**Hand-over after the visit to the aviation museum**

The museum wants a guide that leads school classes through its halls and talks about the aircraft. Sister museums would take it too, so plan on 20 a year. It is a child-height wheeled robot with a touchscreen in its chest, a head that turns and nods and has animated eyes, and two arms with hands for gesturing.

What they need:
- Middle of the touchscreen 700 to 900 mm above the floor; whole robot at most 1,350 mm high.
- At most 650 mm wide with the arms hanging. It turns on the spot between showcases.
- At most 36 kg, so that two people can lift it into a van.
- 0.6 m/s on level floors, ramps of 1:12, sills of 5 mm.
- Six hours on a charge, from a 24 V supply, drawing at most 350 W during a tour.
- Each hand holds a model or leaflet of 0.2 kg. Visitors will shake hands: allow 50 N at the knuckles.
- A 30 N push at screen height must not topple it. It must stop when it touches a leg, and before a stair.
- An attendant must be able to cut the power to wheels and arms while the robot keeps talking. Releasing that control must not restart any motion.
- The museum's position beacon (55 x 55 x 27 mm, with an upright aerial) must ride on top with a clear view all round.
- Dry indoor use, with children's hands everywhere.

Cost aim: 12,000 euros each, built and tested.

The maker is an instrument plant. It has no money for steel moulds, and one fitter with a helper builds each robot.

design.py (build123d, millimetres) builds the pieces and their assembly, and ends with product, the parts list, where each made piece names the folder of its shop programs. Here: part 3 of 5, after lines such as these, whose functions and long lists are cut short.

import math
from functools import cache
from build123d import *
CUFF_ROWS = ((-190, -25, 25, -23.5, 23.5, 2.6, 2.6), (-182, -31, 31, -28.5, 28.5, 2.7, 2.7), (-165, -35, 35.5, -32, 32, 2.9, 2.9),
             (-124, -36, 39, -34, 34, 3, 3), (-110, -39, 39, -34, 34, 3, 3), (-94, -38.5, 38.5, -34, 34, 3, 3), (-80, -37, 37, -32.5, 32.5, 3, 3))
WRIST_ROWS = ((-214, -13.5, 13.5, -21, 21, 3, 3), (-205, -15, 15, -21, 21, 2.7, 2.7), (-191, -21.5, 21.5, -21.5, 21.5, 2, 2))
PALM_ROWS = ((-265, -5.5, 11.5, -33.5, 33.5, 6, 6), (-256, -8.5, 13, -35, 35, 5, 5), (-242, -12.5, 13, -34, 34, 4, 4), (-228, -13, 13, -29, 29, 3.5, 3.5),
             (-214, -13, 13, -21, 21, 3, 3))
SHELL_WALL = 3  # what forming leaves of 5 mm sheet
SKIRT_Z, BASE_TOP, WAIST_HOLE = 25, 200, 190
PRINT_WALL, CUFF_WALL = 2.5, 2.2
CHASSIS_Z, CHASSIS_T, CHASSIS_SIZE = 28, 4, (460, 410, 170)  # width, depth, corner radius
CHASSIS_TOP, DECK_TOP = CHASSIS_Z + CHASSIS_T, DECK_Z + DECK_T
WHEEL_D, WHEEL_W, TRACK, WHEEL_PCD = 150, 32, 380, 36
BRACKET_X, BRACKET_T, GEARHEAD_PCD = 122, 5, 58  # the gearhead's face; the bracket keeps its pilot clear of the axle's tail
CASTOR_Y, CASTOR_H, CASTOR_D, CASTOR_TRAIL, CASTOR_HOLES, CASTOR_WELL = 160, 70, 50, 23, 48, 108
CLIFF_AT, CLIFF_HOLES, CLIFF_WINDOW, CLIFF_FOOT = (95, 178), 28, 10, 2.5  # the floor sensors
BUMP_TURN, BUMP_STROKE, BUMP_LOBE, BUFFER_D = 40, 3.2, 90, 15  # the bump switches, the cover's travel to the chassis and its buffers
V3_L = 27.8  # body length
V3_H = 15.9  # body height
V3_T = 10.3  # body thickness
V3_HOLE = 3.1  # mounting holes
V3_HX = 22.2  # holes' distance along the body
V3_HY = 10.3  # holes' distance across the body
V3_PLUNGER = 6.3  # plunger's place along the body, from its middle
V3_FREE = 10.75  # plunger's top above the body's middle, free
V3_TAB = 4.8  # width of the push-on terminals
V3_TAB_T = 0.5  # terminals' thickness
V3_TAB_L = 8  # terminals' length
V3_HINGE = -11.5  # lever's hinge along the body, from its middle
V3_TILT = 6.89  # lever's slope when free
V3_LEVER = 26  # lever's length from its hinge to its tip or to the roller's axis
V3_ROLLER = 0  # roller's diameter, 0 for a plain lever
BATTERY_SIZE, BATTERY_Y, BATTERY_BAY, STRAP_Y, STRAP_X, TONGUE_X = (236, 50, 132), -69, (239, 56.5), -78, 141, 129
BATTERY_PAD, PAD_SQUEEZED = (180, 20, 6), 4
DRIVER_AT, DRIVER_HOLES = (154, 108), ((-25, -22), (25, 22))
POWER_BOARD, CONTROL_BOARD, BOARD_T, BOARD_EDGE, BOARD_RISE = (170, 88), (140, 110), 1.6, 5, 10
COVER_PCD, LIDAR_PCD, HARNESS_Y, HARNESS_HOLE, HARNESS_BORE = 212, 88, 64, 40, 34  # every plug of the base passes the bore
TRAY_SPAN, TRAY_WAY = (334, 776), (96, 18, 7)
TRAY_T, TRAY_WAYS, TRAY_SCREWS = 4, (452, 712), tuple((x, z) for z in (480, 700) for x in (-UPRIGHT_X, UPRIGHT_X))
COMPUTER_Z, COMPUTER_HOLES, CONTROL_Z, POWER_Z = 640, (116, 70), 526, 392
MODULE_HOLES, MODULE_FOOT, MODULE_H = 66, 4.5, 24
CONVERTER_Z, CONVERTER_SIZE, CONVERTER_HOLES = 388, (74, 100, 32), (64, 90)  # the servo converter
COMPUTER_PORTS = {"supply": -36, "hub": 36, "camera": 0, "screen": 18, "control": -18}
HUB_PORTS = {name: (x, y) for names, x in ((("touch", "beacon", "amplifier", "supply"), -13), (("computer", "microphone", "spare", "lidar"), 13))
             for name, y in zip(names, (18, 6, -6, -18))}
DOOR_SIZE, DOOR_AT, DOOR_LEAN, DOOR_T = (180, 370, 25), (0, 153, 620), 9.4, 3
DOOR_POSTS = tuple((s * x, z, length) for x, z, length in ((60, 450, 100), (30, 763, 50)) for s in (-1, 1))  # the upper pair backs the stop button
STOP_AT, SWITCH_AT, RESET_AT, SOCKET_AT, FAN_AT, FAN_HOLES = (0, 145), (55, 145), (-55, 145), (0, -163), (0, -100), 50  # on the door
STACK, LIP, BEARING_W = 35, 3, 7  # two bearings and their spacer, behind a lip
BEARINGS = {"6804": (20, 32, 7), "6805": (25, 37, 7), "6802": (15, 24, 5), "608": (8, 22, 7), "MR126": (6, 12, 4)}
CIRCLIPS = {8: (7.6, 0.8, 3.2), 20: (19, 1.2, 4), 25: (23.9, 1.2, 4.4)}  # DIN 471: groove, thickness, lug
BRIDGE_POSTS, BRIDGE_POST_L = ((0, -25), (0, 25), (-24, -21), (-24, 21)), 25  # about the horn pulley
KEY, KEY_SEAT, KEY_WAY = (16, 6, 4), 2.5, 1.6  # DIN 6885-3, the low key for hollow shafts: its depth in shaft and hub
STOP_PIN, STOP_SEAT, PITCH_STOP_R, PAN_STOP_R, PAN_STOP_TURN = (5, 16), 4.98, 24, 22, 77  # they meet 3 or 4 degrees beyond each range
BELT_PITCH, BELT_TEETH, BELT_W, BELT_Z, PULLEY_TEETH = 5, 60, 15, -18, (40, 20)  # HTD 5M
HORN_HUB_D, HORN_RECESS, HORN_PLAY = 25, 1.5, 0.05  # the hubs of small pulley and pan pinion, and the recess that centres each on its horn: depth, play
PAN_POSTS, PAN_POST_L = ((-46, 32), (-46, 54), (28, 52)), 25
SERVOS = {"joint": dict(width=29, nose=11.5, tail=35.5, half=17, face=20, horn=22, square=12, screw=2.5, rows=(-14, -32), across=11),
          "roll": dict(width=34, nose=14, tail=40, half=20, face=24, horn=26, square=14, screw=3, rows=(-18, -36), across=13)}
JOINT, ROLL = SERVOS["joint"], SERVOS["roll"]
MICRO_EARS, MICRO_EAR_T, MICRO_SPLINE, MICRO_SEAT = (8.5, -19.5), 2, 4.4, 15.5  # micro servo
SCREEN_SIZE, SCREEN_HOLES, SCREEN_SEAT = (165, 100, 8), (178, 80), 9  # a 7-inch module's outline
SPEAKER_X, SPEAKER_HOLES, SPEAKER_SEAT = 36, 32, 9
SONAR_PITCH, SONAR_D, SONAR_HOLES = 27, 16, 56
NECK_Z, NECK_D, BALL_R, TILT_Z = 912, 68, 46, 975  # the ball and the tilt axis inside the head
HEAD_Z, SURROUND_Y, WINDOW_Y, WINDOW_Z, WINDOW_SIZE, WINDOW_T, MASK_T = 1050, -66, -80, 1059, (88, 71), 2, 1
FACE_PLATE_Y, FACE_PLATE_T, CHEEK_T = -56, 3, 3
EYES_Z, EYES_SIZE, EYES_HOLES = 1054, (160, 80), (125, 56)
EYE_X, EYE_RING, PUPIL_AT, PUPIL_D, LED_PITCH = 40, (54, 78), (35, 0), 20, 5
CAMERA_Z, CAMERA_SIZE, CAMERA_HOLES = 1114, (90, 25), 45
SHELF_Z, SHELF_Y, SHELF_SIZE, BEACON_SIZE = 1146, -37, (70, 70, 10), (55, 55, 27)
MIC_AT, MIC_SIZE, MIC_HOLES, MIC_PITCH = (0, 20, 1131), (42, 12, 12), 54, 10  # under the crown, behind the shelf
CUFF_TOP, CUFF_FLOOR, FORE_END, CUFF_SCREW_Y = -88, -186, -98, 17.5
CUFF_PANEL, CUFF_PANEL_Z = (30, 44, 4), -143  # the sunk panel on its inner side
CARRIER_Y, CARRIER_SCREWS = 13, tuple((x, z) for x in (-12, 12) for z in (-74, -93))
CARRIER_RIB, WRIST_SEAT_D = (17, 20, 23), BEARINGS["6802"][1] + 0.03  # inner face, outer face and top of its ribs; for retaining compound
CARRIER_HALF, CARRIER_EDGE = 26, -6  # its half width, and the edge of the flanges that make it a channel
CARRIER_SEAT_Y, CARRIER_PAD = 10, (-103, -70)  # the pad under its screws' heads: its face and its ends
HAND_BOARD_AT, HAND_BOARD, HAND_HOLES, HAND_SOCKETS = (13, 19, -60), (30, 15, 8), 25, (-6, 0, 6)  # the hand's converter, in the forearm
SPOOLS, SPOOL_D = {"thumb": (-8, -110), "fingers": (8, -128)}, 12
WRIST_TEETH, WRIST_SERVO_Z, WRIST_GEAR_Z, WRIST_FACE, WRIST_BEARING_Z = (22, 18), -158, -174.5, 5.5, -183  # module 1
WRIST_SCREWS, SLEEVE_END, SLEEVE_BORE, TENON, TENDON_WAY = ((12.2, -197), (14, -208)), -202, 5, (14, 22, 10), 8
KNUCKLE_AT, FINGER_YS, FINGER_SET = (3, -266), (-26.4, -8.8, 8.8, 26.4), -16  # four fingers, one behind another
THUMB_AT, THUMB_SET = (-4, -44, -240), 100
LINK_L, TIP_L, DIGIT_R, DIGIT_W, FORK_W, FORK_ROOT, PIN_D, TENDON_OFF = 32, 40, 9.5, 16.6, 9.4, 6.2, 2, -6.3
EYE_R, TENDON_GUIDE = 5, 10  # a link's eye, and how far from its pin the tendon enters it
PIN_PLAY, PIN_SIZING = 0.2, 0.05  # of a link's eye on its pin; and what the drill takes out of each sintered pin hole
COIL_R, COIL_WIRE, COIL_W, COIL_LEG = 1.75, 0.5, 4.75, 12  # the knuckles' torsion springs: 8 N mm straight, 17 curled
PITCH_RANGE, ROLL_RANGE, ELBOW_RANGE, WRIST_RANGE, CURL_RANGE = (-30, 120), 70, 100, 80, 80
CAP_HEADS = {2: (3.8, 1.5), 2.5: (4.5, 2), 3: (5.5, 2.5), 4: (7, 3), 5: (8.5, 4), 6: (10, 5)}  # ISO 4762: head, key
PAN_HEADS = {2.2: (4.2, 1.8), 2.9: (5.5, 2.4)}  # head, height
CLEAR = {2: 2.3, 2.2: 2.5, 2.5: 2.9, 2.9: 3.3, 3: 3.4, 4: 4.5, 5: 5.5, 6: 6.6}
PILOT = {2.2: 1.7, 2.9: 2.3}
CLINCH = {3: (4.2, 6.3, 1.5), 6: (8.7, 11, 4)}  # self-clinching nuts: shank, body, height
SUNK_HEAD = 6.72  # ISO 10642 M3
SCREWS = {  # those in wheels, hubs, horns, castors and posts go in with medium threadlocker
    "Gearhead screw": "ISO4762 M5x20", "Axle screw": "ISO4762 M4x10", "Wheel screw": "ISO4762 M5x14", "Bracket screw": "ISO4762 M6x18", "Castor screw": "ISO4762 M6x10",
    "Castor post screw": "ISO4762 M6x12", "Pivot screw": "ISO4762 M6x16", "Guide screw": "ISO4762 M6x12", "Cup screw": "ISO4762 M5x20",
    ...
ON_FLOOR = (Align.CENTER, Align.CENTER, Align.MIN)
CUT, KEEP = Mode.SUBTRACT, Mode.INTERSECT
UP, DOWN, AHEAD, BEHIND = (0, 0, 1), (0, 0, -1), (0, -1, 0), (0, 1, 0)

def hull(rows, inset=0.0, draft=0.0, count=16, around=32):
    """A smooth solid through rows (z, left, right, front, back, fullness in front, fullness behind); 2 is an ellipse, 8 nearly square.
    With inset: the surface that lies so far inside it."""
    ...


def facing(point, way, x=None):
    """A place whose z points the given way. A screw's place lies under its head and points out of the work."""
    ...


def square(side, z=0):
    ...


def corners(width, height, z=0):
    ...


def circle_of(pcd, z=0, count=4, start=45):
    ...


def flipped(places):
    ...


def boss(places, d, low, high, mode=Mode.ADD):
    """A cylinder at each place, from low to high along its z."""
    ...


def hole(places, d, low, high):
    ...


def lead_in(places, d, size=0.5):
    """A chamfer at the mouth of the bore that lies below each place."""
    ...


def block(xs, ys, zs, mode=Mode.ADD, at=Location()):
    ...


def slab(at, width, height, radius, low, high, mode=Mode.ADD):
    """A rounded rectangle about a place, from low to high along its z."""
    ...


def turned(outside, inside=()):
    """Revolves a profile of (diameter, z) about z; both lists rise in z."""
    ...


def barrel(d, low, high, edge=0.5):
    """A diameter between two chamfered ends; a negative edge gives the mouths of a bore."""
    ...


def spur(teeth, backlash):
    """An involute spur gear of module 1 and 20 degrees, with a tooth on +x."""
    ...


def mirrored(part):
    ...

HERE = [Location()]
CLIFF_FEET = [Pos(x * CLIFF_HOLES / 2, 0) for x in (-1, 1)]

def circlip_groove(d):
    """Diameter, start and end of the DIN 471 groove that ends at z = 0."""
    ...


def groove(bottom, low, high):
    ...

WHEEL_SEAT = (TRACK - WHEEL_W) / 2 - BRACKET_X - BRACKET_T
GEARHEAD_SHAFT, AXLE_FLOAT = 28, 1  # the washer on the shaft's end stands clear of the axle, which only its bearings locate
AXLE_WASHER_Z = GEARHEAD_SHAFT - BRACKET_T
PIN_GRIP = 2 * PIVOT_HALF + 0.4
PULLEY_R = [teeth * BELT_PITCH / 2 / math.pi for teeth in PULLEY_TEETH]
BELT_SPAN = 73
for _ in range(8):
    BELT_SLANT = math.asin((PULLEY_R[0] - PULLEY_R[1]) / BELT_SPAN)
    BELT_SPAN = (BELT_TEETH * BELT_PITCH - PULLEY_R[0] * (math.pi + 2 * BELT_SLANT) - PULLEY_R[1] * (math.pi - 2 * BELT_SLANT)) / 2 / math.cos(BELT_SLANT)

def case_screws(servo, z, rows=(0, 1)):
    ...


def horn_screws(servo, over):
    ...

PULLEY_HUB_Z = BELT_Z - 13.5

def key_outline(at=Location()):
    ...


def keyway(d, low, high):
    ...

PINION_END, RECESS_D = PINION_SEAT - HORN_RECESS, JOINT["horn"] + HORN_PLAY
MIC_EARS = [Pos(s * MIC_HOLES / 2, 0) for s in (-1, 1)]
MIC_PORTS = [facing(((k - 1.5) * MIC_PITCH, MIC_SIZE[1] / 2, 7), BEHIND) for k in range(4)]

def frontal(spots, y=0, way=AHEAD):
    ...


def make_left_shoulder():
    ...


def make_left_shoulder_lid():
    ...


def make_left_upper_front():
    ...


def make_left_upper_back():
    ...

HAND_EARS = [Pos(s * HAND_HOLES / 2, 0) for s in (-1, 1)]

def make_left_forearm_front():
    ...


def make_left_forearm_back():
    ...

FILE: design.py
WRIST_SERVO = facing((sum(WRIST_TEETH) / 2, 0, WRIST_SERVO_Z), DOWN, BEHIND)
SPOOL_SERVOS = {name: facing((x, CARRIER_Y, z), AHEAD, (math.copysign(1, x), 0, 0)) for name, (x, z) in SPOOLS.items()}
CUFF_SCREWS = [facing((0, y * CUFF_SCREW_Y, CUFF_FLOOR - 2), DOWN) for y in (-1, 1)]
EARS = [Pos(x, 0) for x in MICRO_EARS]


@cache
def make_servo_carrier():
    """Hangs from the forearm inside the cuff: two tendon servos on its wall, the wrist servo on its shelf and the wrist bearing in its foot.
    It is a channel with a pad under its screws, for it bears a handshake of 50 N at the knuckles."""
    shelf, foot = WRIST_SERVO_Z - MICRO_EAR_T, WRIST_BEARING_Z + 6.5
    half = [(13, CUFF_FLOOR), (CARRIER_HALF, -165), (CARRIER_HALF, -79), (CARRIER_HALF - 3, -76), (CARRIER_HALF - 3, -69)]
    with BuildPart() as carrier:
        with BuildSketch(Plane.XZ.offset(-CARRIER_Y)):
            Polygon(*half, *[(-x, z) for x, z in half[::-1]], align=None)
        extrude(amount=-3)
        block((-22, 22), (CARRIER_Y, CARRIER_Y + 6), (-137, -101))
        block((3 - CARRIER_HALF, CARRIER_RIB[0]), (CARRIER_SEAT_Y, CARRIER_Y), CARRIER_PAD)  # the pad stops short of the way to the wrist servo's screws
        hole(HERE, WRIST_SEAT_D + 1, *CARRIER_PAD)  # the way for the seat's cutter, the bearing and the wrist sleeve
        for s in (-1, 1):  # the ribs carry the hand when the arm points forward
            block((s * CARRIER_RIB[0], s * CARRIER_RIB[1]), (CARRIER_Y, CARRIER_RIB[2]), (-172, -72))
        flange = (CARRIER_EDGE, CARRIER_Y + 1)
        block((3 - CARRIER_HALF, 6 - CARRIER_HALF), flange, (WRIST_BEARING_Z, -69))  # one flange runs down to the foot
        block((3 - CARRIER_HALF, 0), flange, (WRIST_BEARING_Z, foot))
        block((CARRIER_HALF - 3, CARRIER_HALF), flange, (-140, -79))  # the other ends over the wrist servo, and leaves a way to its screws
        block((-9, 9), (CARRIER_Y, 22), (CUFF_FLOOR, -137))
        boss(HERE, 30, CUFF_FLOOR, foot)
        block((-5, 5), (-21, 21), (CUFF_FLOOR, foot))
        block((-5, 5), (-21, -13.5), (foot, shelf))
        block((0, 16), (-21, -17.3), (shelf - 5, shelf))
        block((13, 24), (-22.5, -17.3), (shelf - 5, shelf))
        block((13, 26), (6.3, CARRIER_Y), (shelf - 5, shelf))
        hole(HERE, WRIST_SEAT_D, WRIST_BEARING_Z, foot)
        hole(HERE, 21, CUFF_FLOOR, foot)
        lead_in([Pos(0, 0, foot)], WRIST_SEAT_D)
        for at in SPOOL_SERVOS.values():
            block((-17.3, 6.3), (-6.3, 6.3), (-10, 1), CUT, at)
        hole([at * p for at in SPOOL_SERVOS.values() for p in EARS], PILOT[2.2], -6, 0)
        hole([WRIST_SERVO * p for p in EARS], PILOT[2.2], 0, 8)
        hole(frontal(CARRIER_SCREWS, way=BEHIND), CLEAR[2.9], 0, 20)
        hole(CUFF_SCREWS, PILOT[2.2], -11.5, 0)
    return carrier.part


def spline(low, high, play=0.0, mode=Mode.ADD):
    with BuildSketch(Plane.XY.offset(low)) as section:
        RegularPolygon((MICRO_SPLINE + play) / 2, 6, major_radius=False)  # the micro servo's output spline
    extrude(section.sketch, amount=high - low, mode=mode)


SPLINE_Z, SPLINE_ROOM = (11, 14), 14.6  # the hub's broached socket, and the floor of the room for its chips


def spline_hub():
    spline(*SPLINE_Z, SPLINE_PLAY, CUT)
    hole(HERE, MICRO_SPLINE, SPLINE_Z[0], SPLINE_ROOM)
    hole(HERE, CLEAR[2], SPLINE_ROOM, MICRO_SEAT)
    hole(HERE, SPLINE_HEAD, MICRO_SEAT, 20)


SPOOL_RIM, SPOOL_TOP, SPOOL_GROOVE, KNOT_AT, KNOT_D = SPOOL_D + 3, 17.5, (12.2, 16.35), (-4.2, 0, 14.2), 1.6
SPOOL = [(SPOOL_RIM, SPLINE_Z[0]), *barrel(SPOOL_RIM, SPLINE_Z[0], SPOOL_TOP, 0.3)[2:]]
SPLINE_PLAY, SPLINE_HEAD = 0.12, 4.4  # and the recess for its screw's head


@cache
def make_tendon_spool():
    """Aluminium, like a metal servo horn, so that a stall does not round its socket."""
    with BuildPart() as spool:
        turned(SPOOL)
        groove(SPOOL_D, *SPOOL_GROOVE)
        spline_hub()
        hole([Pos(*KNOT_AT)], KNOT_D, -1.2, 5)  # the tendons are knotted through this
        hole([facing(KNOT_AT, (-1, 0, 0))], KNOT_D, 0, 4)
    return spool.part


WRIST_BACKLASH = 0.15


@cache
def make_wrist_pinion():
    with BuildPart() as pinion:
        extrude(Pos(0, 0, SPLINE_Z[0]) * spur(WRIST_TEETH[1], WRIST_BACKLASH), amount=WRIST_FACE)
        spline_hub()
    return pinion.part


WRIST_SEATS = [facing((0, s * y, z), (0, s, 0)) for y, z in WRIST_SCREWS for s in (-1, 1)]


@cache
def make_wrist_sleeve():
    """Gear and journal in one; the tendons run through it."""
    with BuildPart() as sleeve:
        turned([(14.2, SLEEVE_END), (15, SLEEVE_END + 0.6), (15, WRIST_BEARING_Z + 5), (17.5, WRIST_BEARING_Z + 5), (17.5, WRIST_GEAR_Z)])
        extrude(Pos(0, 0, WRIST_GEAR_Z) * spur(WRIST_TEETH[0], WRIST_BACKLASH), amount=WRIST_FACE)
        hole(HERE, SLEEVE_BORE, SLEEVE_END, -160)
        lead_in([Pos(0, 0, WRIST_GEAR_Z + WRIST_FACE)], SLEEVE_BORE, 1.5)
        hole(WRIST_SEATS[:2], PILOT[2.2], -12, 0)
    return sleeve.part


@cache
def make_cuff():
    with BuildPart() as room:
        add(hull(CUFF_ROWS, CUFF_WALL, count=20))
        split(bisect_by=Plane.XY.offset(CUFF_FLOOR))
    with BuildPart() as panel:
        slab(facing((0, 0, CUFF_PANEL_Z), (-1, 0, 0), BEHIND), *CUFF_PANEL, 20, 50)
        add(hull(CUFF_ROWS, 1, count=20), mode=CUT)
    with BuildPart() as cuff:
        add(hull(CUFF_ROWS, count=20))
        add(panel.part, mode=CUT)
        split(bisect_by=Plane.XY.offset(CUFF_TOP), keep=Keep.BOTTOM)
        add(room.part, mode=CUT)
        hole(HERE, 21, CUFF_FLOOR - 5, CUFF_FLOOR)
        hole(CUFF_SCREWS, CLEAR[2.2], -3, 0)
        hole(CUFF_SCREWS, 4.8, 0, 3)
    return cuff.part


PALM_TOP = PALM_ROWS[-1][0]


@cache
def make_wrist():
    """Joins the palm to the wrist sleeve, and keeps the sleeve from rising out of its bearing."""
    with BuildPart() as wrist:
        add(hull(WRIST_ROWS, count=8))
        boss(HERE, 18, WRIST_ROWS[-1][0] - 1, WRIST_BEARING_Z)
        hole(HERE, 15.3, SLEEVE_END - 0.3, WRIST_BEARING_Z)
        hole(HERE, TENDON_WAY, PALM_TOP, SLEEVE_END)
        slab(Pos(0, 0, PALM_TOP), TENON[0] + 0.4, TENON[1] + 0.4, 3, 0, TENON[2] + 0.4, CUT)
        hole(WRIST_SEATS, CLEAR[2.2], -7, 0)
        hole(WRIST_SEATS, 4.8, 0, 12)
    return wrist.part


# ================================================================ hands. A digit's x runs along it, y to its back, z along its pins

def digit_roots(s):
    """The place of each digit's first pin in the forearm, before it curls."""
    def root(x, y, z, angle, back):
        along = Vector(-s * math.sin(math.radians(angle)), 0, -math.cos(math.radians(angle)))
        return facing((s * x, y, z), (0, -s * back, 0), along)

    fingers = {name: root(KNUCKLE_AT[0], y, KNUCKLE_AT[1], FINGER_SET, 1) for name, y in zip(("index", "middle", "ring", "little"), FINGER_YS)}
    return {"thumb": root(*THUMB_AT, THUMB_SET, -1), **fingers}


COIL_SLIT = (-COIL_W / 2 - 0.25, COIL_W / 2 + 0.25)


def fork(at, way):
    """The slot for a link's eye, whose roof stops the knuckle when straight, and the pocket for the spring's leg on that side of the pin."""
    block((-way * 12, way * FORK_ROOT), (-16, EYE_R + 0.3), (-FORK_W / 2, FORK_W / 2), CUT, at)
    block((0, way * (COIL_LEG + 1.5)), (-0.2, COIL_R + COIL_WIRE / 2), COIL_SLIT, CUT, at)


def digit_body(at, low, high):
    with BuildPart() as body:
        with BuildSketch():
            with Locations(((low + high) / 2, 0)):
                SlotOverall(high - low, 2 * DIGIT_R)
        extrude(amount=DIGIT_W / 2, both=True)
        fillet(body.edges().filter_by(Axis.Z, reverse=True), 3.6)
    return at * body.part


def channel_between(a, b, d):
    hole([facing(a, Vector(b) - Vector(a))], d, -0.5, (Vector(b) - Vector(a)).length + 0.5)


def tendon_mouth(name):
    """Where a digit's tendon leaves the palm's hollow, and where it reaches the fork."""
    root = digit_roots(1)[name]
    out = (root * Pos(-FORK_ROOT - (4.5 if name == "thumb" else 0), TENDON_OFF)).position
    return (Vector(3, -24, -245) if name == "thumb" else Vector(0, out.Y * 0.9, -249)), out


@cache
def make_left_palm():
    roots = digit_roots(1)
    with BuildPart() as room:
        add(hull(PALM_ROWS, PRINT_WALL, count=12))
        block((-20, 20), (-40, 40), (-251, PALM_TOP - 4), KEEP)
    with BuildPart() as knuckles:
        boss([facing((KNUCKLE_AT[0], 0, KNUCKLE_AT[1]), AHEAD)], 2 * DIGIT_R, -35.4, 35.4)
        fillet(knuckles.edges().filter_by(GeomType.CIRCLE), 3)
    with BuildPart() as palm:
        add(hull(PALM_ROWS, count=12))
        add(knuckles.part)
        add(digit_body(roots["thumb"], -17, DIGIT_R))
        block((2, 11), (THUMB_AT[1] + 4.2, -27), (-250.5, -235))
        slab(Pos(0, 0, PALM_TOP), *TENON[:2], 3, 0, TENON[2])
        add(room.part, mode=CUT)
        hole(HERE, TENDON_WAY, PALM_TOP - 6, PALM_TOP + TENON[2])
        hole(WRIST_SEATS[2:], PILOT[2.2], -12, 0)
        for name, root in roots.items():
            fork(root, -1)
            channel_between(*tendon_mouth(name), 2)
        channel_between(tendon_mouth("thumb")[1], (roots["thumb"] * Pos(-FORK_ROOT, TENDON_OFF)).position, 2)
        hole([roots["thumb"]], PIN_D, -9, 9)
        hole([facing((KNUCKLE_AT[0], 0, KNUCKLE_AT[1]), AHEAD)], PIN_D, -36, 36)
    return palm.part


WAIST_W, WAIST_BACK = 11, 6


@cache
def make_finger_link():
    """The dark link between the two pins: its eyes are slit for the springs, and its waist guides the tendon."""
    ends = [Pos(0, 0), Pos(LINK_L, 0)]
    half = [(6, WAIST_BACK), (6, -3), (12.7, -8.5)]
    with BuildPart() as link:
        with BuildSketch():
            with Locations((LINK_L / 2, 0)):
                SlotOverall(LINK_L + 2 * EYE_R, 2 * EYE_R)
        extrude(amount=FORK_W / 2 - 0.3, both=True)
        with BuildSketch():
            Polygon(*half, *[(LINK_L - x, y) for x, y in half[::-1]], align=None)
            with Locations(*ends):
                Circle(DIGIT_R + 0.6, mode=CUT)
        extrude(amount=WAIST_W / 2, both=True)
        hole(ends, PIN_D + PIN_PLAY, -5, 5)
        for end, way in zip(ends, (1, -1)):
            block((-way * 6, way * 3), (-6, 6), COIL_SLIT, CUT, end)
            block((0, way * (COIL_LEG + 1.5)), (-0.2, COIL_R + COIL_WIRE / 2), COIL_SLIT, CUT, end)
        hole([facing((0, TENDON_OFF, 0), (1, 0, 0))], 1.8, 0, LINK_L)
    return link.part


@cache
def make_knuckle_cap():
    """The white knuckle, bonded over the link's waist."""
    with BuildPart() as cap:
        boss([Pos(LINK_L / 2, 3)], 12.2, -DIGIT_W / 2, DIGIT_W / 2)
        fillet(cap.edges().filter_by(GeomType.CIRCLE), 2)
        block((0, LINK_L), (-10, WAIST_BACK), (-WAIST_W / 2 - 0.15, WAIST_W / 2 + 0.15), CUT)
    return cap.part


@cache
def make_fingertip():
    with BuildPart() as tip:
        add(digit_body(Location(), -DIGIT_R, TIP_L))
        fork(Location(), 1)
        hole(HERE, PIN_D, -9, 9)
        hole([facing((0, TENDON_OFF, 0), (1, 0, 0))], 1.8, 0, 17)
        hole([facing((17, -4.5, 0), AHEAD)], 4, 0, 6)  # for the tendon's knot
        slab(Pos(25.5, 0), 21, 14, 6, -5.5, 5.5, CUT)  # hollow, so that the springs lift it; the powder leaves by the knot's hole
    return tip.part


def make_right_shoulder():
    return mirrored(make_left_shoulder())


def make_right_shoulder_lid():
    return mirrored(make_left_shoulder_lid())


def make_right_upper_front():
    return mirrored(make_left_upper_front())


def make_right_upper_back():
    return mirrored(make_left_upper_back())


def make_right_forearm_front():
    return mirrored(make_left_forearm_front())


def make_right_forearm_back():
    return mirrored(make_left_forearm_back())


def make_right_palm():
    return mirrored(make_left_palm())


# ================================================================ bought parts

def screw_size(name):
    standard, size = SCREWS[name].split()
    return (standard, *map(float, size.lstrip("M").split("x")))


def make_screw(name):
    return screw(*screw_size(name))


@cache
def screw(standard, d, length):
    with BuildPart() as part:
        if standard == "TAPPING":
            head, top = PAN_HEADS[d]
            turned([(0.2 * d, -length), (d, 0.8 * d - length), (d, 0), (head, 0), (head, 0.55 * top), (0.66 * head, top)])
            for turn in (0, 90):
                block((-0.28 * head, 0.28 * head), (-0.3, 0.3), (0.4 * top, top), CUT, Rot(0, 0, turn))
        else:
            shank = [(0.8 * d, -length), (d, 0.1 * d - length)]
            head, key, top = {"ISO4762": (*CAP_HEADS[d], d), "ISO7380": (1.9 * d, 0.63 * d, 0.55 * d), "ISO10642": (SUNK_HEAD, 2, 0)}[standard]
            turned(shank + {"ISO4762": [(d, 0), (head, 0), (head, 0.9 * d), (head - 0.2 * d, d)],
                            "ISO7380": [(d, 0), (head, 0), (head, 0.15 * top), (0.8 * head, 0.65 * top), (0.45 * head, top)],
                            "ISO10642": [(d, (d - head) / 2), (head, 0)]}[standard])
            with BuildSketch(Plane.XY.offset(top)):
                RegularPolygon(key / 2, 6, major_radius=False)
            extrude(amount=-0.4 * d, mode=CUT)
    return part.part


@cache
def make_clinch_nut(d):
    shank, body, height = CLINCH[d]
    with BuildPart() as nut:
        turned([(shank, -0.9), (shank, 0), (body, 0), (body, height)], [(d, -0.9), (d, height)])
    return nut.part


@cache
def make_lock_nut():
    """ISO 7040 M6."""
    with BuildPart() as nut:
        with BuildSketch():
            RegularPolygon(5, 6, major_radius=False)
        extrude(amount=5.2)
        turned([(9.4, 5.2), (9.4, 6.3), (8, 7)])
        hole(HERE, 6, 0, 7)
    return nut.part


@cache
def make_rod(d, length, edge=0.2):
    with BuildPart() as rod:
        turned(barrel(d, 0, length, edge))
    return rod.part


@cache
def make_tube(outer, inner, length, edge=0.3):
    with BuildPart() as tube:
        turned(barrel(outer, 0, length, edge), barrel(inner, 0, length, -edge))
    return tube.part


def make_inner_ring(size):
    bore, outer, width = BEARINGS[size]
    return make_tube(round(bore + 0.32 * (outer - bore), 1), bore, width)


def make_outer_ring(size):
    bore, outer, width = BEARINGS[size]
    return make_tube(outer, round(bore + 0.32 * (outer - bore), 1) + 0.2, width)


@cache
def make_circlip(d):
    bottom, thickness, lug = CIRCLIPS[d]
    with BuildPart() as clip:
        with BuildSketch(Plane.XY.offset(-thickness)):
            with Locations((0, lug / 8)):
                Circle(bottom / 2 + lug / 2)
            with Locations((0, -bottom / 2 - lug / 2 + 0.5)):
                RectangleRounded(2.6 * lug, lug, lug / 3)
                Rectangle(0.6 * lug, 3 * lug, mode=CUT)
                with GridLocations(1.6 * lug, 0, 2, 1):
                    Circle(lug / 6, mode=CUT)
            Circle(bottom / 2, mode=CUT)
        extrude(amount=thickness)
    return clip.part

STANDOFFS = {"Board standoff": (3, BOARD_RISE, 3), "Bridge standoff": (4, BRIDGE_POST_L, 6), "Pan standoff": (4, PAN_POST_L, 6),
             "Long standoff": (4, DOOR_POSTS[0][2], 6), "Short standoff": (4, DOOR_POSTS[2][2], 6)}  # thread, length, stud


@cache
def make_standoff(name):
    d, length, stud = STANDOFFS[name]
    with BuildPart() as pillar:
        with BuildSketch():
            RegularPolygon(CAP_HEADS[d][0] / 2, 6, major_radius=False)
        extrude(amount=length)
        boss(HERE, d, -stud, 0)
        hole(HERE, d, length - 2.3 * d, length)
    return pillar.part


BUFFER_H, BUFFER_PLATE, BUFFER_STUD, BUFFER_TAP = BASE_TOP - SHELL_WALL - DECK_TOP, 1.5, 6, 6.5


@cache
def make_buffer_stud():
    with BuildPart() as stud:
        turned([(3, -BUFFER_STUD), (4, 0.5 - BUFFER_STUD), (4, 0), (BUFFER_D, 0), (BUFFER_D, BUFFER_PLATE)])
    return stud.part


@cache
def make_buffer_rubber():
    with BuildPart() as rubber:
        boss(HERE, BUFFER_D, BUFFER_PLATE, BUFFER_H - BUFFER_PLATE)
        hole(HERE, 6.5, BUFFER_H - BUFFER_TAP - 1, BUFFER_H)
    return rubber.part


@cache
def make_buffer_nut():
    with BuildPart() as nut:
        boss(HERE, BUFFER_D, BUFFER_H - BUFFER_PLATE, BUFFER_H)
        boss(HERE, 6.5, BUFFER_H - BUFFER_TAP - 1, BUFFER_H)
        hole(HERE, 4, BUFFER_H - BUFFER_TAP, BUFFER_H)
    return nut.part


def make_v3_body():
    mid = V3_T / 2
    with BuildPart() as body:
        with Locations((0, 0, mid)):
            Box(V3_L, V3_H, V3_T)
        fillet(body.edges().filter_by(Axis.Z), 1)
        with Locations(*[(V3_HINGE, V3_H / 2 + 0.2, z) for z in (1.2, V3_T - 1.2)]):
            Box(3, 2, 2.4)  # ears that hold the lever's pin
        with Locations((V3_HINGE, V3_H / 2 + 0.25, mid)):
            Cylinder(0.8, V3_T - 2, mode=Mode.SUBTRACT)
        with Locations(*[(s * V3_HX / 2, -s * V3_HY / 2, mid) for s in (-1, 1)]):
            Cylinder(V3_HOLE / 2, V3_T, mode=Mode.SUBTRACT)
        with Locations((0, 0, V3_T)):
            Box(14, 8, 0.5, mode=Mode.SUBTRACT)  # the sunk field for the ratings
        with Locations(Location((V3_PLUNGER, V3_H / 2, mid), (90, 0, 0))):
            Cylinder(2, 12, mode=Mode.SUBTRACT)
        with Locations((-9, -V3_H / 2 - V3_TAB_L / 2 + 0.5, mid)):
            Box(V3_TAB_T, V3_TAB_L + 1, V3_TAB)  # common
        with Locations(*[(V3_L / 2 + V3_TAB_L / 2 - 0.5, y, mid) for y in (4.5, -1.5)]):
            Box(V3_TAB_L + 1, V3_TAB_T, V3_TAB)  # normally closed, normally open
        with Locations(Location((-9, -V3_H / 2 - V3_TAB_L + 3, mid), (0, 90, 0))):
            Cylinder(0.8, 3, mode=Mode.SUBTRACT)
        with Locations(Location((V3_L / 2 + V3_TAB_L - 3, 1.5, mid), (90, 0, 0))):
            Cylinder(0.8, 9, mode=Mode.SUBTRACT)
    return body.part


def make_v3_lever():
    hinge, mid = V3_H / 2 + 0.25, V3_T / 2
    with BuildPart() as lever:
        with Locations((V3_HINGE, hinge, mid)):
            Cylinder(0.7, V3_T - 2.2)  # the pin that it swings on
        with Locations(Location((V3_HINGE, hinge, mid), (0, 0, V3_TILT))):
            with Locations((V3_LEVER / 2, 0.65, 0)):
                Box(V3_LEVER, 0.5, 4.4)
            if V3_ROLLER:
                with Locations(*[(V3_LEVER, 0.4 + V3_ROLLER / 4 + 0.5, z) for z in (-1.95, 1.95)]):
                    Box(3, V3_ROLLER / 2 + 1, 0.5)  # cheeks
                with Locations((V3_LEVER, 1.2 + V3_ROLLER / 2, 0)):
                    Cylinder(V3_ROLLER / 2, 3.2)  # the roller, which turns on its rivet
                    Cylinder(0.8, 5)
        with Locations(Location((V3_PLUNGER, V3_FREE + 0.1, mid), (90, 0, 0))):
            Cylinder(1.5, 4, align=(Align.CENTER, Align.CENTER, Align.MIN))  # the plunger, which goes down with the lever
    return lever.part


@cache
def make_cliff_sensor():
    """Looks down at the floor through the chassis or the hem bowl."""
    with BuildPart() as sensor:
        slab(Location(), CLIFF_HOLES + 8, 14, 3, 0, CLIFF_FOOT)
        slab(Location(), 20, 14, 2, CLIFF_FOOT, 10)
        boss(HERE, CLIFF_WINDOW - 1, -3, 0)
        hole(CLIFF_FEET, CLEAR[3], 0, CLIFF_FOOT)
        block((-4, 4), (-2.5, 2.5), (6, 10), CUT)  # keyed socket
    return sensor.part


@cache
def make_slot_nut():
    """For slot 6; z = 0 is the profile's face, and the slot runs along y."""
    half = [(3, -5), (5, -3.2), (5, -1.8), (2.95, -1.8), (2.95, -0.5)]
    with BuildPart() as nut:
        with BuildSketch(Plane.XZ):
            Polygon(*half, *[(-x, z) for x, z in half[::-1]], align=None)
        extrude(amount=5, both=True)
        hole(HERE, 4, -6, 0)
    return nut.part


@cache
def make_grommet(seat, bore, panel):
    with BuildPart() as grommet:
        turned([(seat, -2), (seat + 3, 0), (seat, 0), (seat, panel), (seat + 6, panel), (seat + 5, panel + 2)], barrel(bore, -2, panel + 2, -1))
    return grommet.part


@cache
def make_edge_strip():
    """As it lines a cable way of the tray."""
    width, height, radius = TRAY_WAY
    with BuildPart() as strip:
        slab(Location(), width, height, radius, 0, TRAY_T)
        slab(Location(), width + 2, height + 2, radius + 1, -1.5, 0)
        slab(Location(), width + 2, height + 2, radius + 1, TRAY_T, TRAY_T + 1.5)
        slab(Location(), width - 3, height - 3, radius - 1.5, -1.5, TRAY_T + 1.5, CUT)
    return strip.part


@cache
def make_gearmotor():
    """z = 0 is the gearhead's face; behind it lie the 30:1 gearhead, the brushless motor and its encoder."""
    with BuildPart() as motor:
        slab(Location(), 80, 80, 8, -40, 0)
        boss(HERE, 74, -92, -40)
        boss(HERE, 46, -108, -92)
        boss(HERE, 28.9, 0, 1)
        hole(HERE, 10.1, -12, 1)
        hole(circle_of(GEARHEAD_PCD), 5, -13, 0)
        block((35, 44), (-10, 10), (-88, -72))
    return motor.part


def make_gearmotor_shaft():
    with BuildPart() as shaft:
        turned(barrel(9.98, -11.9, GEARHEAD_SHAFT))
        block((3, 6.2), (-1.48, 1.48), (6, 25))
        hole(HERE, 4, 17, GEARHEAD_SHAFT)
    return shaft.part


@cache
def make_wheel_centre():
    with BuildPart() as centre:
        turned([(WHEEL_D - 24, 0), (WHEEL_D - 24, WHEEL_W)], [(20, 0), (20, 8), (56, 8), (60, 5), (WHEEL_D - 34, 5), (WHEEL_D - 30, WHEEL_W)])
        hole(circle_of(WHEEL_PCD), CLEAR[5], 0, 8)
        hole(circle_of(88, 0, 6, 0), 22, 0, 8)
    return centre.part


def make_tyre():
    with BuildPart() as tyre:
        boss(HERE, WHEEL_D, 0, WHEEL_W)
        fillet(tyre.edges().filter_by(GeomType.CIRCLE), 7)
        hole(HERE, WHEEL_D - 24, 0, WHEEL_W)
    return tyre.part


CASTOR_AXLE = facing((0, CASTOR_TRAIL, CASTOR_D / 2 - CASTOR_H), (1, 0, 0))


def make_castor_pin():
    with BuildPart() as pin:
        turned([(6.95, -3), (7.95, -2.5), (7.95, PIN_GRIP), (12, PIN_GRIP), (12, PIN_GRIP + 2.5), (11, PIN_GRIP + 3)])
        groove(*circlip_groove(8))
    return pin.part


def make_castor_top():
    with BuildPart() as top:
        slab(Location(), 60, 60, 5, -2, 0)
        hole(square(CASTOR_HOLES), CLEAR[6], -2, 0)
        turned([(10, -14), (10, -12.1), (8, -12.1), (8, -5.9), (36, -5.9), (30, -2)])
    return top.part


def make_castor_fork():
    with BuildPart() as fork_:
        with BuildSketch(Plane.YZ):
            with Locations((CASTOR_TRAIL, CASTOR_D / 2 - CASTOR_H)):
                Circle(7)
            with Locations((0, -13)):
                Rectangle(36, 6)
            make_hull()
        extrude(amount=14.5, both=True)
        block((-12.5, 12.5), (-40, 40), (-70, -12), CUT)
        boss(HERE, 40, -10, -6)
        hole(HERE, 8.2, -13, 0)
        boss([CASTOR_AXLE], 6, -17, 17)
    return fork_.part


def make_castor_wheel():
    with BuildPart() as wheel:
        boss([CASTOR_AXLE], CASTOR_D, -10, 10)
        fillet(wheel.edges().filter_by(GeomType.CIRCLE), 3)
        boss([CASTOR_AXLE], 15, -12.3, 12.3)
        hole([CASTOR_AXLE], 6.2, -13, 13)
    return wheel.part


BATTERY, BATTERY_SOCKET = Pos(0, BATTERY_Y, CHASSIS_Z), Pos(90, BATTERY_SIZE[1] / 2 - 9, BATTERY_SIZE[2] - 9)


def make_battery():
    """Its socket lies in a recess, where plug and lead stay within the pack's outline and pass the bay with it"""
    with BuildPart() as pack:
        Box(*BATTERY_SIZE, align=ON_FLOOR)
        fillet(pack.edges(), 3)
        block((-70, 0), (-9, 9), (-9, 9), CUT, BATTERY_SOCKET)
        block((0, 8), (-4, 4), (-7.5, 7.5), CUT, BATTERY_SOCKET)  # XT60
    return pack.part


def make_battery_pad():
    with BuildPart() as pad:
        Box(*BATTERY_PAD, align=ON_FLOOR)
    return pad.part


def finned(width, length, height, holes, d):
    """A potted module on a base plate, with fins and a plug."""
    with BuildPart() as module:
        slab(Location(), width, length, 4, 0, MODULE_FOOT)
        block((-width / 2, width / 2), (-length / 2 + 13, length / 2 - 13), (MODULE_FOOT, height))
        for k in range(-3, 4):
            block((k * width / 8 - 1.5, k * width / 8 + 1.5), (-length, length), (height - 5, height), CUT)
        block((6, 20), (13 - length / 2, 6 - length / 2), (5, 13))
        hole(holes, d, 0, MODULE_FOOT)
    return module.part


@cache
def make_motor_driver():
    return finned(60, 60, 28, [Pos(x, y) for x, y in DRIVER_HOLES], CLEAR[4])


MODULE_EARS = [Pos(0, y * MODULE_HOLES / 2) for y in (-1, 1)]


@cache
def make_module():
    return finned(56, MODULE_HOLES + 10, MODULE_H, MODULE_EARS, CLEAR[3])


def make_servo_converter():
    with BuildPart() as module:
        add(finned(*CONVERTER_SIZE, corners(*CONVERTER_HOLES), CLEAR[3]))
        block((-24, 24), (1 - CONVERTER_SIZE[1] / 2, 13 - CONVERTER_SIZE[1] / 2), (MODULE_FOOT, 13))  # screw terminals
    return module.part


def make_usb_hub():
    with BuildPart() as hub:
        slab(Location(), 56, MODULE_HOLES + 10, 4, 0, MODULE_FOOT)
        slab(Location(), 56, MODULE_HOLES - 12, 2, MODULE_FOOT, MODULE_H)
        for x, y in HUB_PORTS.values():
            block((x - 7, x + 7), (y - 3.5, y + 3.5), (MODULE_H - 7, MODULE_H), CUT)
        hole(MODULE_EARS, CLEAR[3], 0, MODULE_FOOT)
    return hub.part


@cache
def make_hand_converter():
    """A board with a bus socket on its face, and under it three for the micro servos."""
    width, height, top = HAND_BOARD
    with BuildPart() as module:
        slab(Location(), width, height, 1.5, 0, BOARD_T)
        slab(Location(), 19, height - 1, 1, BOARD_T, top)
        block((-5, 5), (1, 6), (top - 4, top), CUT)
        for x in HAND_SOCKETS:
            block((x - 2.5, x + 2.5), (-5.5, -2.5), (top - 3, top), CUT)
        hole(HAND_EARS, CLEAR[2.2], 0, BOARD_T)
    return module.part


def make_microphone():
    """Four capsules in a row look up through the gasket on its top."""
    with BuildPart() as array:
        slab(Location(), MIC_HOLES + 8, MIC_SIZE[1], 2, 0, 3)
        slab(Location(), *MIC_SIZE[:2], 1, 3, MIC_SIZE[2])
        hole(MIC_PORTS, 2, -3, 0)
        block((-4.5, 4.5), (-MIC_SIZE[1] / 2, 4 - MIC_SIZE[1] / 2), (5, 9), CUT)  # USB socket
        hole(MIC_EARS, CLEAR[2.2], 0, 3)
    return array.part


def make_lidar():
    with BuildPart() as lidar:
        turned([(76, 0), (76, 19), (72, 21), (72, 38), (66, 41)])
        for turn in (45, 135):
            slab(Rot(0, 0, turn), LIDAR_PCD + 9, 11, 4, 0, 3)
        hole(circle_of(LIDAR_PCD), CLEAR[3], 0, 3)
        block((-14, 14), (-40, -32), (26, 35), CUT)
    return lidar.part


def make_computer():
    with BuildPart() as computer:
        slab(Location(), COMPUTER_HOLES[0] + 10, 90, 4, 0, MODULE_FOOT)
        slab(Location(), 104, 90, 4, MODULE_FOOT, 22)
        block((-35, 35), (-25, 35), (22, 38))
        for k in range(-5, 6):
            block((6 * k - 1.8, 6 * k + 1.8), (-30, 40), (26, 38), CUT)
        for x in COMPUTER_PORTS.values():
            block((x - 7, x + 7), (38, 45), (8, 15), CUT)
        hole(corners(*COMPUTER_HOLES), CLEAR[3], 0, MODULE_FOOT)
    return computer.part


@cache
def make_servo_case(kind):
    """The output is on z, and the case's long end lies toward -x. An idler stub stands opposite the horn."""
    servo = SERVOS[kind]
    half = servo["half"]
    with BuildPart() as case:
        slab(Pos((servo["nose"] - servo["tail"]) / 2, 0), servo["nose"] + servo["tail"], servo["width"], 2, -half, half)
        hole(HERE, servo["horn"] + 0.4, half - 2.3, half)
        hole(HERE, 8.1, half - 8, half)
        boss(HERE, 8, -servo["face"], -half)
        boss(HERE, 5.99, -servo["face"] - 4, -half)
        hole(case_screws(servo, half) + flipped(case_screws(servo, -half)), servo["screw"], -6.5, 0)
        block((-servo["tail"], 4 - servo["tail"]), (-5, 5), (-2.5, 2.5), CUT)  # keyed bus sockets
        for y in (-1, 1):
            block((-13, -3), (y * servo["width"] / 2, y * (servo["width"] / 2 - 4)), (-2.5, 2.5), CUT)
    return case.part


@cache
def make_servo_horn(kind):
    servo = SERVOS[kind]
    with BuildPart() as horn:
        boss(HERE, servo["horn"], servo["half"] - 2.2, servo["face"])
        boss(HERE, 8, servo["half"] - 7.9, servo["half"])
        hole(horn_screws(servo, 0), servo["screw"], servo["half"] - 2.2 - servo["face"], 0)
    return horn.part


@cache
def make_micro_servo():
    """z = 0 is the underside of its ears."""
    with BuildPart() as case:
        slab(Pos(-5.5, 0), 23, 12, 0.6, -16, 7)
        slab(Pos(sum(MICRO_EARS) / 2, 0), 32.6, 12, 1, 0, MICRO_EAR_T)
        boss(HERE, 11, 7, 10.5)
        hole(HERE, 5.3, 6.9, 10.5)
        hole(EARS, 2.4, 0, MICRO_EAR_T)
    return case.part


@cache
def make_micro_output():
    with BuildPart() as output:
        boss(HERE, 5.2, 7, SPLINE_Z[0])
        spline(*SPLINE_Z)
        hole(HERE, 2, 8.5, 14)
    return output.part


def pulley(teeth, flanged):
    """HTD 5M, for a belt 15 wide, centred on z = 0."""
    tips = teeth * BELT_PITCH / math.pi - 1.14
    with BuildPart() as wheel:
        with BuildSketch():
            Circle(tips / 2)
            with PolarLocations(tips / 2, teeth):
                SlotOverall(4.4, 3.3, mode=CUT)
        extrude(amount=8.5, both=True)
        if flanged:
            boss(HERE, tips + 5, 8.5, 10)
            boss(HERE, tips + 5, -10, -8.5)
    return wheel.part


HUB_SEAT, PULLEY_STOP_Z = 16, -3.7
PULLEY_STOPS = {s: Rot(0, 0, -s * (90 - sum(PITCH_RANGE) / 2)) * Pos(PITCH_STOP_R, 0) for s in (1, -1)}  # one for each side


@cache
def make_shaft_pulley():
    """It has no flanges, so that it slides into the belt."""
    screw_at = facing((-HUB_SEAT, 0, PULLEY_HUB_Z - BELT_Z), (-1, 0, 0))
    with BuildPart() as wheel:
        add(pulley(PULLEY_TEETH[0], False))
        boss(HERE, 36, -18.5, -8.5)
        hole(HERE, 20, -19, 10)
        lead_in([Pos(0, 0, 8.5)], 20)
        keyway(20, -19, 10)
        hole(PULLEY_STOPS.values(), STOP_SEAT, PULLEY_STOP_Z, 10)
        hole([screw_at], CLEAR[4], -8, 0)
        hole([screw_at], 7.6, 0, 5)
    return wheel.part


@cache
def make_horn_pulley():
    horn = JOINT["half"] - JOINT["face"] - BELT_Z
    with BuildPart() as wheel:
        add(pulley(PULLEY_TEETH[1], True))
        boss(HERE, HORN_HUB_D, 10, horn + HORN_RECESS)
        hole(HERE, RECESS_D, horn, horn + HORN_RECESS)
        lead_in([Pos(0, 0, horn + HORN_RECESS)], JOINT["horn"], 0.3)
        hole(HERE, BEARINGS["608"][1] + 0.03, -10, BEARINGS["608"][2] / 2)  # for retaining compound
        hole(HERE, 21.6, 0, horn - 4)
        lead_in([Pos(0, 0, -10) * Rot(180, 0, 0)], BEARINGS["608"][1])
        hole(square(JOINT["square"]), CLEAR[2.5], horn - 4, horn)
    return wheel.part


@cache
def make_key():
    with BuildPart() as key:
        extrude(key_outline(), amount=KEY[2])
    return key.part


@cache
def make_belt():
    """Round the shaft pulley at the origin and the horn pulley toward -x."""
    (big, small), run = PULLEY_R, BELT_SPAN * math.cos(BELT_SLANT)
    wrap = math.pi / 2 + BELT_SLANT

    def spot(s, out):
        side, s = (1, s) if s <= BELT_TEETH * BELT_PITCH / 2 else (-1, BELT_TEETH * BELT_PITCH - s)
        side, s = (side, s) if s >= 0 else (-1, -s)
        straight = min(max(s - big * wrap, 0), run)
        turn = min(s / big, wrap) + max(s - big * wrap - run, 0) / small
        x, radius = -BELT_SPAN * straight / run, big + (small - big) * straight / run + out
        return x + radius * math.cos(turn), side * radius * math.sin(turn)

    tooth = ((-1.7, -0.6), (-1.3, -1.7), (-0.5, -2.5), (0.5, -2.5), (1.3, -1.7), (1.7, -0.6))
    back = [spot(s, 1.2) for s in (0, big * wrap, big * wrap + run, BELT_TEETH * BELT_PITCH / 2)]
    low = [(x, -y) for x, y in back]
    with BuildPart() as belt:
        with BuildSketch():
            with BuildLine():
                ThreePointArc(low[1], back[0], back[1])
                Line(back[1], back[2])
                ThreePointArc(back[2], back[3], low[2])
                Line(low[2], low[1])
            make_face()
            Polygon(*[spot(k * BELT_PITCH + along, out) for k in range(BELT_TEETH) for along, out in tooth], align=None, mode=CUT)
        extrude(amount=BELT_W / 2, both=True)
    return belt.part


def make_screen():
    """z = 0 is its glass."""
    depth = SCREEN_SIZE[2]
    with BuildPart() as screen:
        slab(Location(), *SCREEN_SIZE[:2], 2, -depth, 0)
        slab(Location(), SCREEN_HOLES[0] + 10, SCREEN_HOLES[1] + 10, 4, -depth - 1.5, -depth)
        block((-50, 50), (-35, 20), (-depth - 7, -depth))
        hole(corners(*SCREEN_HOLES), CLEAR[2.9], -depth - 2, 0)
    return screen.part


@cache
def make_speaker():
    with BuildPart() as speaker:
        slab(Location(), 40, 40, 4, 0, 2.5)
        turned([(36, 2.5), (24, 10), (28, 10), (28, 18)])
        with Locations(Location()):
            Cone(17, 6, 6, align=ON_FLOOR, mode=CUT)
        hole(square(SPEAKER_HOLES), CLEAR[2.9], 0, 2.5)
    return speaker.part


def make_sonar():
    cans = [Pos(x * SONAR_PITCH / 2, 0) for x in (-1, 1)]
    with BuildPart() as sonar:
        slab(Location(), SONAR_HOLES + 7, 20, 2, -1.6, 0)
        boss(cans, SONAR_D, 0, 12)
        hole(cans, SONAR_D - 3.5, 8, 12)
        hole([Pos(x * SONAR_HOLES / 2, 0) for x in (-1, 1)], CLEAR[2.2], -2, 0)
        block((-6, 6), (-9, -3), (-8, -1.6))
    return sonar.part


def make_sonar_mesh():
    with BuildPart() as mesh:
        boss(HERE, SONAR_D - 3.5, 8, 11)
    return mesh.part


def make_fan():
    with BuildPart() as fan:
        slab(Location(), 60, 60, 4, 0, 15)
        hole(HERE, 57, 0, 15)
        hole(square(FAN_HOLES), 3.5, 0, 15)
        boss(HERE, 29, 0, 14)
        for place in circle_of(0, 0, 3):
            block((10, 29), (-1.5, 1.5), (0, 2.4), at=place)
        for place in circle_of(0, 8.5, 7):
            block((13, 27), (-6, 6), (-0.4, 0.4), at=place * Rot(35, 0, 0))
    return fan.part


def make_fan_guard():
    with BuildPart() as guard:
        with BuildSketch():
            for radius in (28, 21, 14, 7):
                Circle(radius)
                Circle(radius - 1.5, mode=CUT)
            for turn in (45, 135):
                Rectangle(FAN_HOLES * math.sqrt(2), 2, rotation=turn)
            with Locations(*square(FAN_HOLES)):
                Circle(4)
                Circle(1.75, mode=CUT)
        extrude(amount=1)
    return guard.part


def make_stop_body():
    """For a 22.3 panel hole; z = 0 is the panel's face."""
    with BuildPart() as body:
        turned([(20, -44), (20, -14), (22, -13), (22, 0), (29.5, 0), (29.5, 9), (26, 11)])
        hole(HERE, 14.2, -6, 11)
    return body.part


def make_stop_head():
    with BuildPart() as head:
        turned([(14, -1), (14, 20), (36, 22), (40, 26), (40, 33), (32, 38), (16, 39)])
    return head.part


def make_main_switch():
    with BuildPart() as switch:
        turned([(22, -20), (22.8, -18), (22.8, 0), (26, 0), (26, 2), (20, 2), (19, 5)])
        with BuildSketch(Plane.XZ) as barbs:
            for s in (1, -1):
                Polygon(*[(s * x, z - DOOR_T) for x, z in ((10.5, -0.1), (10.5, -6), (11.2, -6), (12, -0.1))[::s]], align=None)
        extrude(barbs.sketch, amount=2, both=True)
        for x in (-5, 5):
            block((x - 0.4, x + 0.4), (-3, 3), (-28, -20))
    return switch.part


def make_reset_switch():
    """The attendant's key, which springs back, is not in it."""
    with BuildPart() as switch:
        turned([(14, -26), (14, -12), (16, -12), (16, 0), (19, 0), (19, 2), (17, 3)])
        block((-0.8, 0.8), (-3.5, 3.5), (-5, 3), CUT)
        for x in (-4, 4):
            block((x - 0.25, x + 0.25), (-1.4, 1.4), (-32, -26))
    return switch.part


def make_charge_socket():
    with BuildPart() as socket:
        turned([(13, -16), (13, -10), (16, -10), (16, 0), (19, 0), (19, 2), (16, 2), (16, 8)])
        hole(HERE, 13, 1, 8)
        boss(circle_of(6, 0, 3), 2, 1, 7)
    return socket.part


@cache
def make_panel_nut(d):
    with BuildPart() as nut:
        with BuildSketch():
            RegularPolygon(d / 2 + 3, 6, major_radius=False)
            Circle(d / 2, mode=CUT)
        extrude(amount=4)
    return nut.part


EYES_DEPTH = FACE_PLATE_Y - WINDOW_Y - WINDOW_T - 0.3  # its face stands just behind the visor
EYE_LIGHTS = {"Eye ring": (EYE_RING, [Pos(s * EYE_X, 0) for s in (-1, 1)]), "Eye pupil": ((0, PUPIL_D), [Pos(s * PUPIL_AT[0], PUPIL_AT[1]) for s in (-1, 1)])}


def make_eye_matrix():
    """z = 0 is the end of its mounting bosses. The LEDs lie flush in its face."""
    lights = [place * make_eye_light(*size) for size, places in EYE_LIGHTS.values() for place in places]
    with BuildPart() as matrix:
        slab(Location(), *EYES_SIZE, 1, EYES_DEPTH - 13, EYES_DEPTH)
        boss(corners(*EYES_HOLES), 7, 0, EYES_DEPTH - 13)
        hole(corners(*EYES_HOLES), 3, 0, 6)
        block((-12, 12), (8, 16), (1, EYES_DEPTH - 13))
        add(lights, mode=CUT)
    return matrix.part


@cache
def make_eye_light(inner, outer):
    """The lenses of the matrix's LEDs that lie between two diameters."""
    steps = [(k + 0.5) * LED_PITCH for k in range(-8, 8)]
    with BuildPart() as light:
        with BuildSketch(Plane.XY.offset(EYES_DEPTH)):
            with Locations(*[(x, y) for x in steps for y in steps if inner <= 2 * math.hypot(x, y) <= outer]):
                Rectangle(LED_PITCH, LED_PITCH)
            Rectangle(outer, outer, mode=KEEP)
        extrude(amount=-1)
    return light.part


CAMERA_GLASS = (CAMERA_SIZE[0] - 7, CAMERA_SIZE[1] - 7)
CAMERA_DEPTH, CAMERA_PLUG = FACE_PLATE_Y - WINDOW_Y + 1, 12
LENSES = ((-33, 7), (-11, 9), (17, 7), (32, 4))


def make_camera():
    with BuildPart() as camera:
        with BuildSketch():
            SlotOverall(*CAMERA_SIZE)
        extrude(amount=CAMERA_DEPTH)
        with BuildSketch(Plane.XY.offset(CAMERA_DEPTH)):
            SlotOverall(*CAMERA_GLASS)
        extrude(amount=-1.5, mode=CUT)
        hole([Pos(s * CAMERA_HOLES / 2, 0) for s in (-1, 1)], 3, 0, 6)
        slab(Location(), 13, 6.5, 2, -CAMERA_PLUG, 0)  # its lead's plug
    return camera.part


def make_camera_glass():
    with BuildPart() as glass:
        with BuildSketch(Plane.XY.offset(CAMERA_DEPTH - 1.5)):
            SlotOverall(*CAMERA_GLASS)
        extrude(amount=1.5)
        for x, d in LENSES:
            hole([Pos(x, 0)], d, 0, CAMERA_DEPTH)
    return glass.part


AERIAL_AT = Pos(-20, -BEACON_SIZE[1] / 2 - 2, 14)


def make_beacon():
    """An ultrasonic position beacon: a transducer to each side and one upward."""
    wide, deep, high = BEACON_SIZE
    with BuildPart() as beacon:
        slab(Location(), wide, deep, 3, 0, 6)
        slab(Location(), 32, 32, 3, 6, high)
        cans = [Rot(0, 0, turn) * facing((0, -16, 17), AHEAD) for turn in (0, 90, 180, 270)] + [Pos(0, 0, high - 3)]
        boss(cans, 16, 0, 11)
        hole(cans, 12, 9, 11)
        for x, y in ((-1, -1), (1, -1), (-1, 1), (1, 1)):
            block((x * 15, x * 26), (y * 15, y * 25.5), (6, high - 3))
    return beacon.part


def make_aerial_socket():
    with BuildPart() as socket:
        block((-4, 4), (-4, 4), (-5, 4))
    return socket.part


def make_aerial():
    with BuildPart() as aerial:
        turned([(7, 4), (8, 6), (8, 20), (7, 50), (5, 52)])
    return aerial.part


@cache
def make_finger_spring(curl):
    """A torsion spring on a knuckle's pin, as it sits at that curl: one leg along +x, the other back along the piece before."""
    with BuildPart() as spring:
        boss(HERE, 2 * COIL_R + COIL_WIRE, -COIL_W / 2, COIL_W / 2)
        for turn, way in ((0, 1), (curl, -1)):
            boss([Rot(0, 0, turn) * facing((0, COIL_R - 0.01, way * (COIL_W / 2 - 0.3)), (way, 0, 0))], COIL_WIRE, 0, COIL_LEG)
        hole(HERE, 2 * COIL_R - COIL_WIRE - 0.1, -COIL_W, COIL_W)
    return spring.part


# ================================================================ where each copy sits, and in which order it goes in

PLACES, BODIES, JOINS, ORDER, JOINTS, COUPLES, DRIVES, SPRINGS, STOPS, TOOLS, CABLES = {}, {"frame": []}, [], [], [], [], [], [], [], [], []


def point(place, *at):
    return [round(v, 3) for v in (place * Pos(*at or (0, 0, 0))).position]


def heading(place, way=UP):
    return [round(v, 5) for v in (place * Pos(*way)).position - place.position]


def handed(s, place):
    """A place on the left side, or its like on the right."""
    plane = Plane(place)
    return facing(*[(s * v.X, v.Y, v.Z) for v in (plane.origin, plane.z_dir, plane.x_dir)])


def half_turn(s):
    return Rot(0, 0, 90 - 90 * s)


def above(places, z, at=Location()):
    return [at * place * Pos(0, 0, z) for place in places]


def below(places, z, at=Location()):
    return flipped(above(places, z, at))


def spots(pairs):
    return [Pos(x, y) for x, y in pairs]


class Bench:
    """A unit that is put together by itself. A piece comes in along a direction of its own place."""

    def __init__(self, name, body="frame"):
        self.name, self.body, self.steps = name, body, []

    def note(self, piece, place, body):
        PLACES.setdefault(piece, []).append(place)
        copy = f"{piece}-{len(PLACES[piece])}"
        BODIES.setdefault(body or self.body, []).append(copy)
        return copy

    def put(self, piece, place, way=UP, travel=80, body=None, join=None, **words):
        copy = self.note(piece, place, body)
        self.steps.append({"put": [copy], **(words or {"from": heading(place, way), "travel": travel})})
        if join:
            JOINS.append([copy, *join])
        return copy

    def several(self, piece, places, way=UP, travel=40, body=None, join=None):
        return [self.put(piece, place, way, travel, body, join) for place in places]

    def screws(self, piece, places, body=None):
        ways = {}
        for place in places:
            ways.setdefault(tuple(heading(place)), []).append(self.note(piece, place, body))
        self.steps += [{"put": copies, "from": list(way), "travel": screw_size(piece)[2] + 12} for way, copies in ways.items()]

    def unit(self, parts, place, way=UP, travel=80, **words):
        """The parts of one bought unit: (piece, body), or (piece, body, place)."""
        copies = [self.note(piece, own[0] if own else place, body) for piece, body, *own in parts]
        self.steps.append({"put": copies, **(words or {"from": heading(place, way), "travel": travel})})
        return copies

    def take(self, other, way=UP, travel=150, **words):
        ORDER.append({"group": other.name, "steps": other.steps})
        self.steps.append({"put": ["@" + other.name], **(words or {"from": list(way), "travel": travel})})


def hinge(name, on, place, way=UP, span=None, **words):
    """A joint that moves the body of its own name."""
    JOINTS.append({"name": name, "type": "hinge", "on": on, "moves": name, "at": point(place), "axis": heading(place, way),
                   **({"range": list(span)} if span else {}), **words})


def drive(joint, by, rated, peak, speed):
    DRIVES.append({"joint": joint, "by": by, "rated": rated, "peak": peak, "speed": speed, "brake": False})


def cable(d, *stations, finish="black rubber"):
    """Stations: (body, point) or (body, point, direction); a bare point lies on the frame."""
    stations = [s if isinstance(s[0], str) else ("frame", s) for s in stations]
    ats = [Vector(s[1]) for s in stations]
    through = []
    for k, (body, _, *way) in enumerate(stations):
        legs = [(b - a).normalized() for a, b in zip(ats[max(k - 1, 0):k + 1], ats[max(k, 1):k + 2])]
        through.append([body, [round(v, 2) for v in ats[k]], [round(v, 4) for v in (Vector(way[0]) if way else sum(legs, Vector())).normalized()]])
    CABLES.append({"d": d, "finish": finish, "through": through})


def at(body, place, spot, way=None):
    """A cable's station, given in a place's coordinates."""
    return (body, point(place, *spot), heading(place, way)) if way else (body, point(place, *spot))


LEFT, RIGHT, TILT = (1, 0, 0), (-1, 0, 0), Pos(0, 0, TILT_Z)


def cartridge(bench, place, housing, size, spacer, shaft, turning):
    """Two bearings and their spacer in a housing. The shaft is pressed into the first while a tube backs its inner ring;
    the second is pressed on by its inner ring, with the shaft's flange on the anvil, and a circlip holds it."""
    bench.put(housing, place)
    ring = [(f"Bearing {size} inner", turning), (f"Bearing {size} outer", None)]
    far = bench.unit(ring, place * Pos(0, 0, STACK - BEARING_W), DOWN)
    journal = bench.put(shaft, place, travel=100, body=turning)
    bench.put(spacer, place * Pos(0, 0, BEARING_W), DOWN)
    near = bench.unit(ring, place, DOWN)
    JOINS.extend([inner, journal, "press"] for inner, _ in (far, near))
    bench.put(f"Circlip {BEARINGS[size][0]}", place, DOWN, body=turning, join=(journal, "snap"))


def wheel_hub(s):
    return half_turn(s) * facing((BRACKET_X + BRACKET_T, 0, WHEEL_D / 2), LEFT, UP)


def wheel_drive(side, s):
    bench, hub, wheel = Bench(f"{side} wheel drive"), wheel_hub(s), f"{side} wheel"
    cartridge(bench, hub, "Wheel housing", "6804", "Bearing spacer", "Wheel axle", wheel)
    bench.put("Motor bracket", half_turn(s) * Pos(0, 0, CHASSIS_TOP), RIGHT)
    motor = bench.unit([("Gearmotor", None), ("Gearmotor shaft", wheel)], hub * Pos(0, 0, -BRACKET_T), DOWN)
    bench.screws("Gearhead screw", above(circle_of(GEARHEAD_PCD), 6, hub))
    bench.put("Large washer", hub * Pos(0, 0, AXLE_WASHER_Z), body=wheel)
    bench.screws("Axle screw", above([hub], AXLE_WASHER_Z + 1), wheel)
    bench.unit([("Wheel centre", wheel), ("Tyre", wheel)], hub * Pos(0, 0, WHEEL_SEAT))
    bench.screws("Wheel screw", above(circle_of(WHEEL_PCD), WHEEL_SEAT + 8, hub), wheel)
    hinge(wheel, "frame", Pos(s * TRACK / 2, 0, WHEEL_D / 2), LEFT)
    drive(wheel, motor, 4, 8, 540)
    return bench
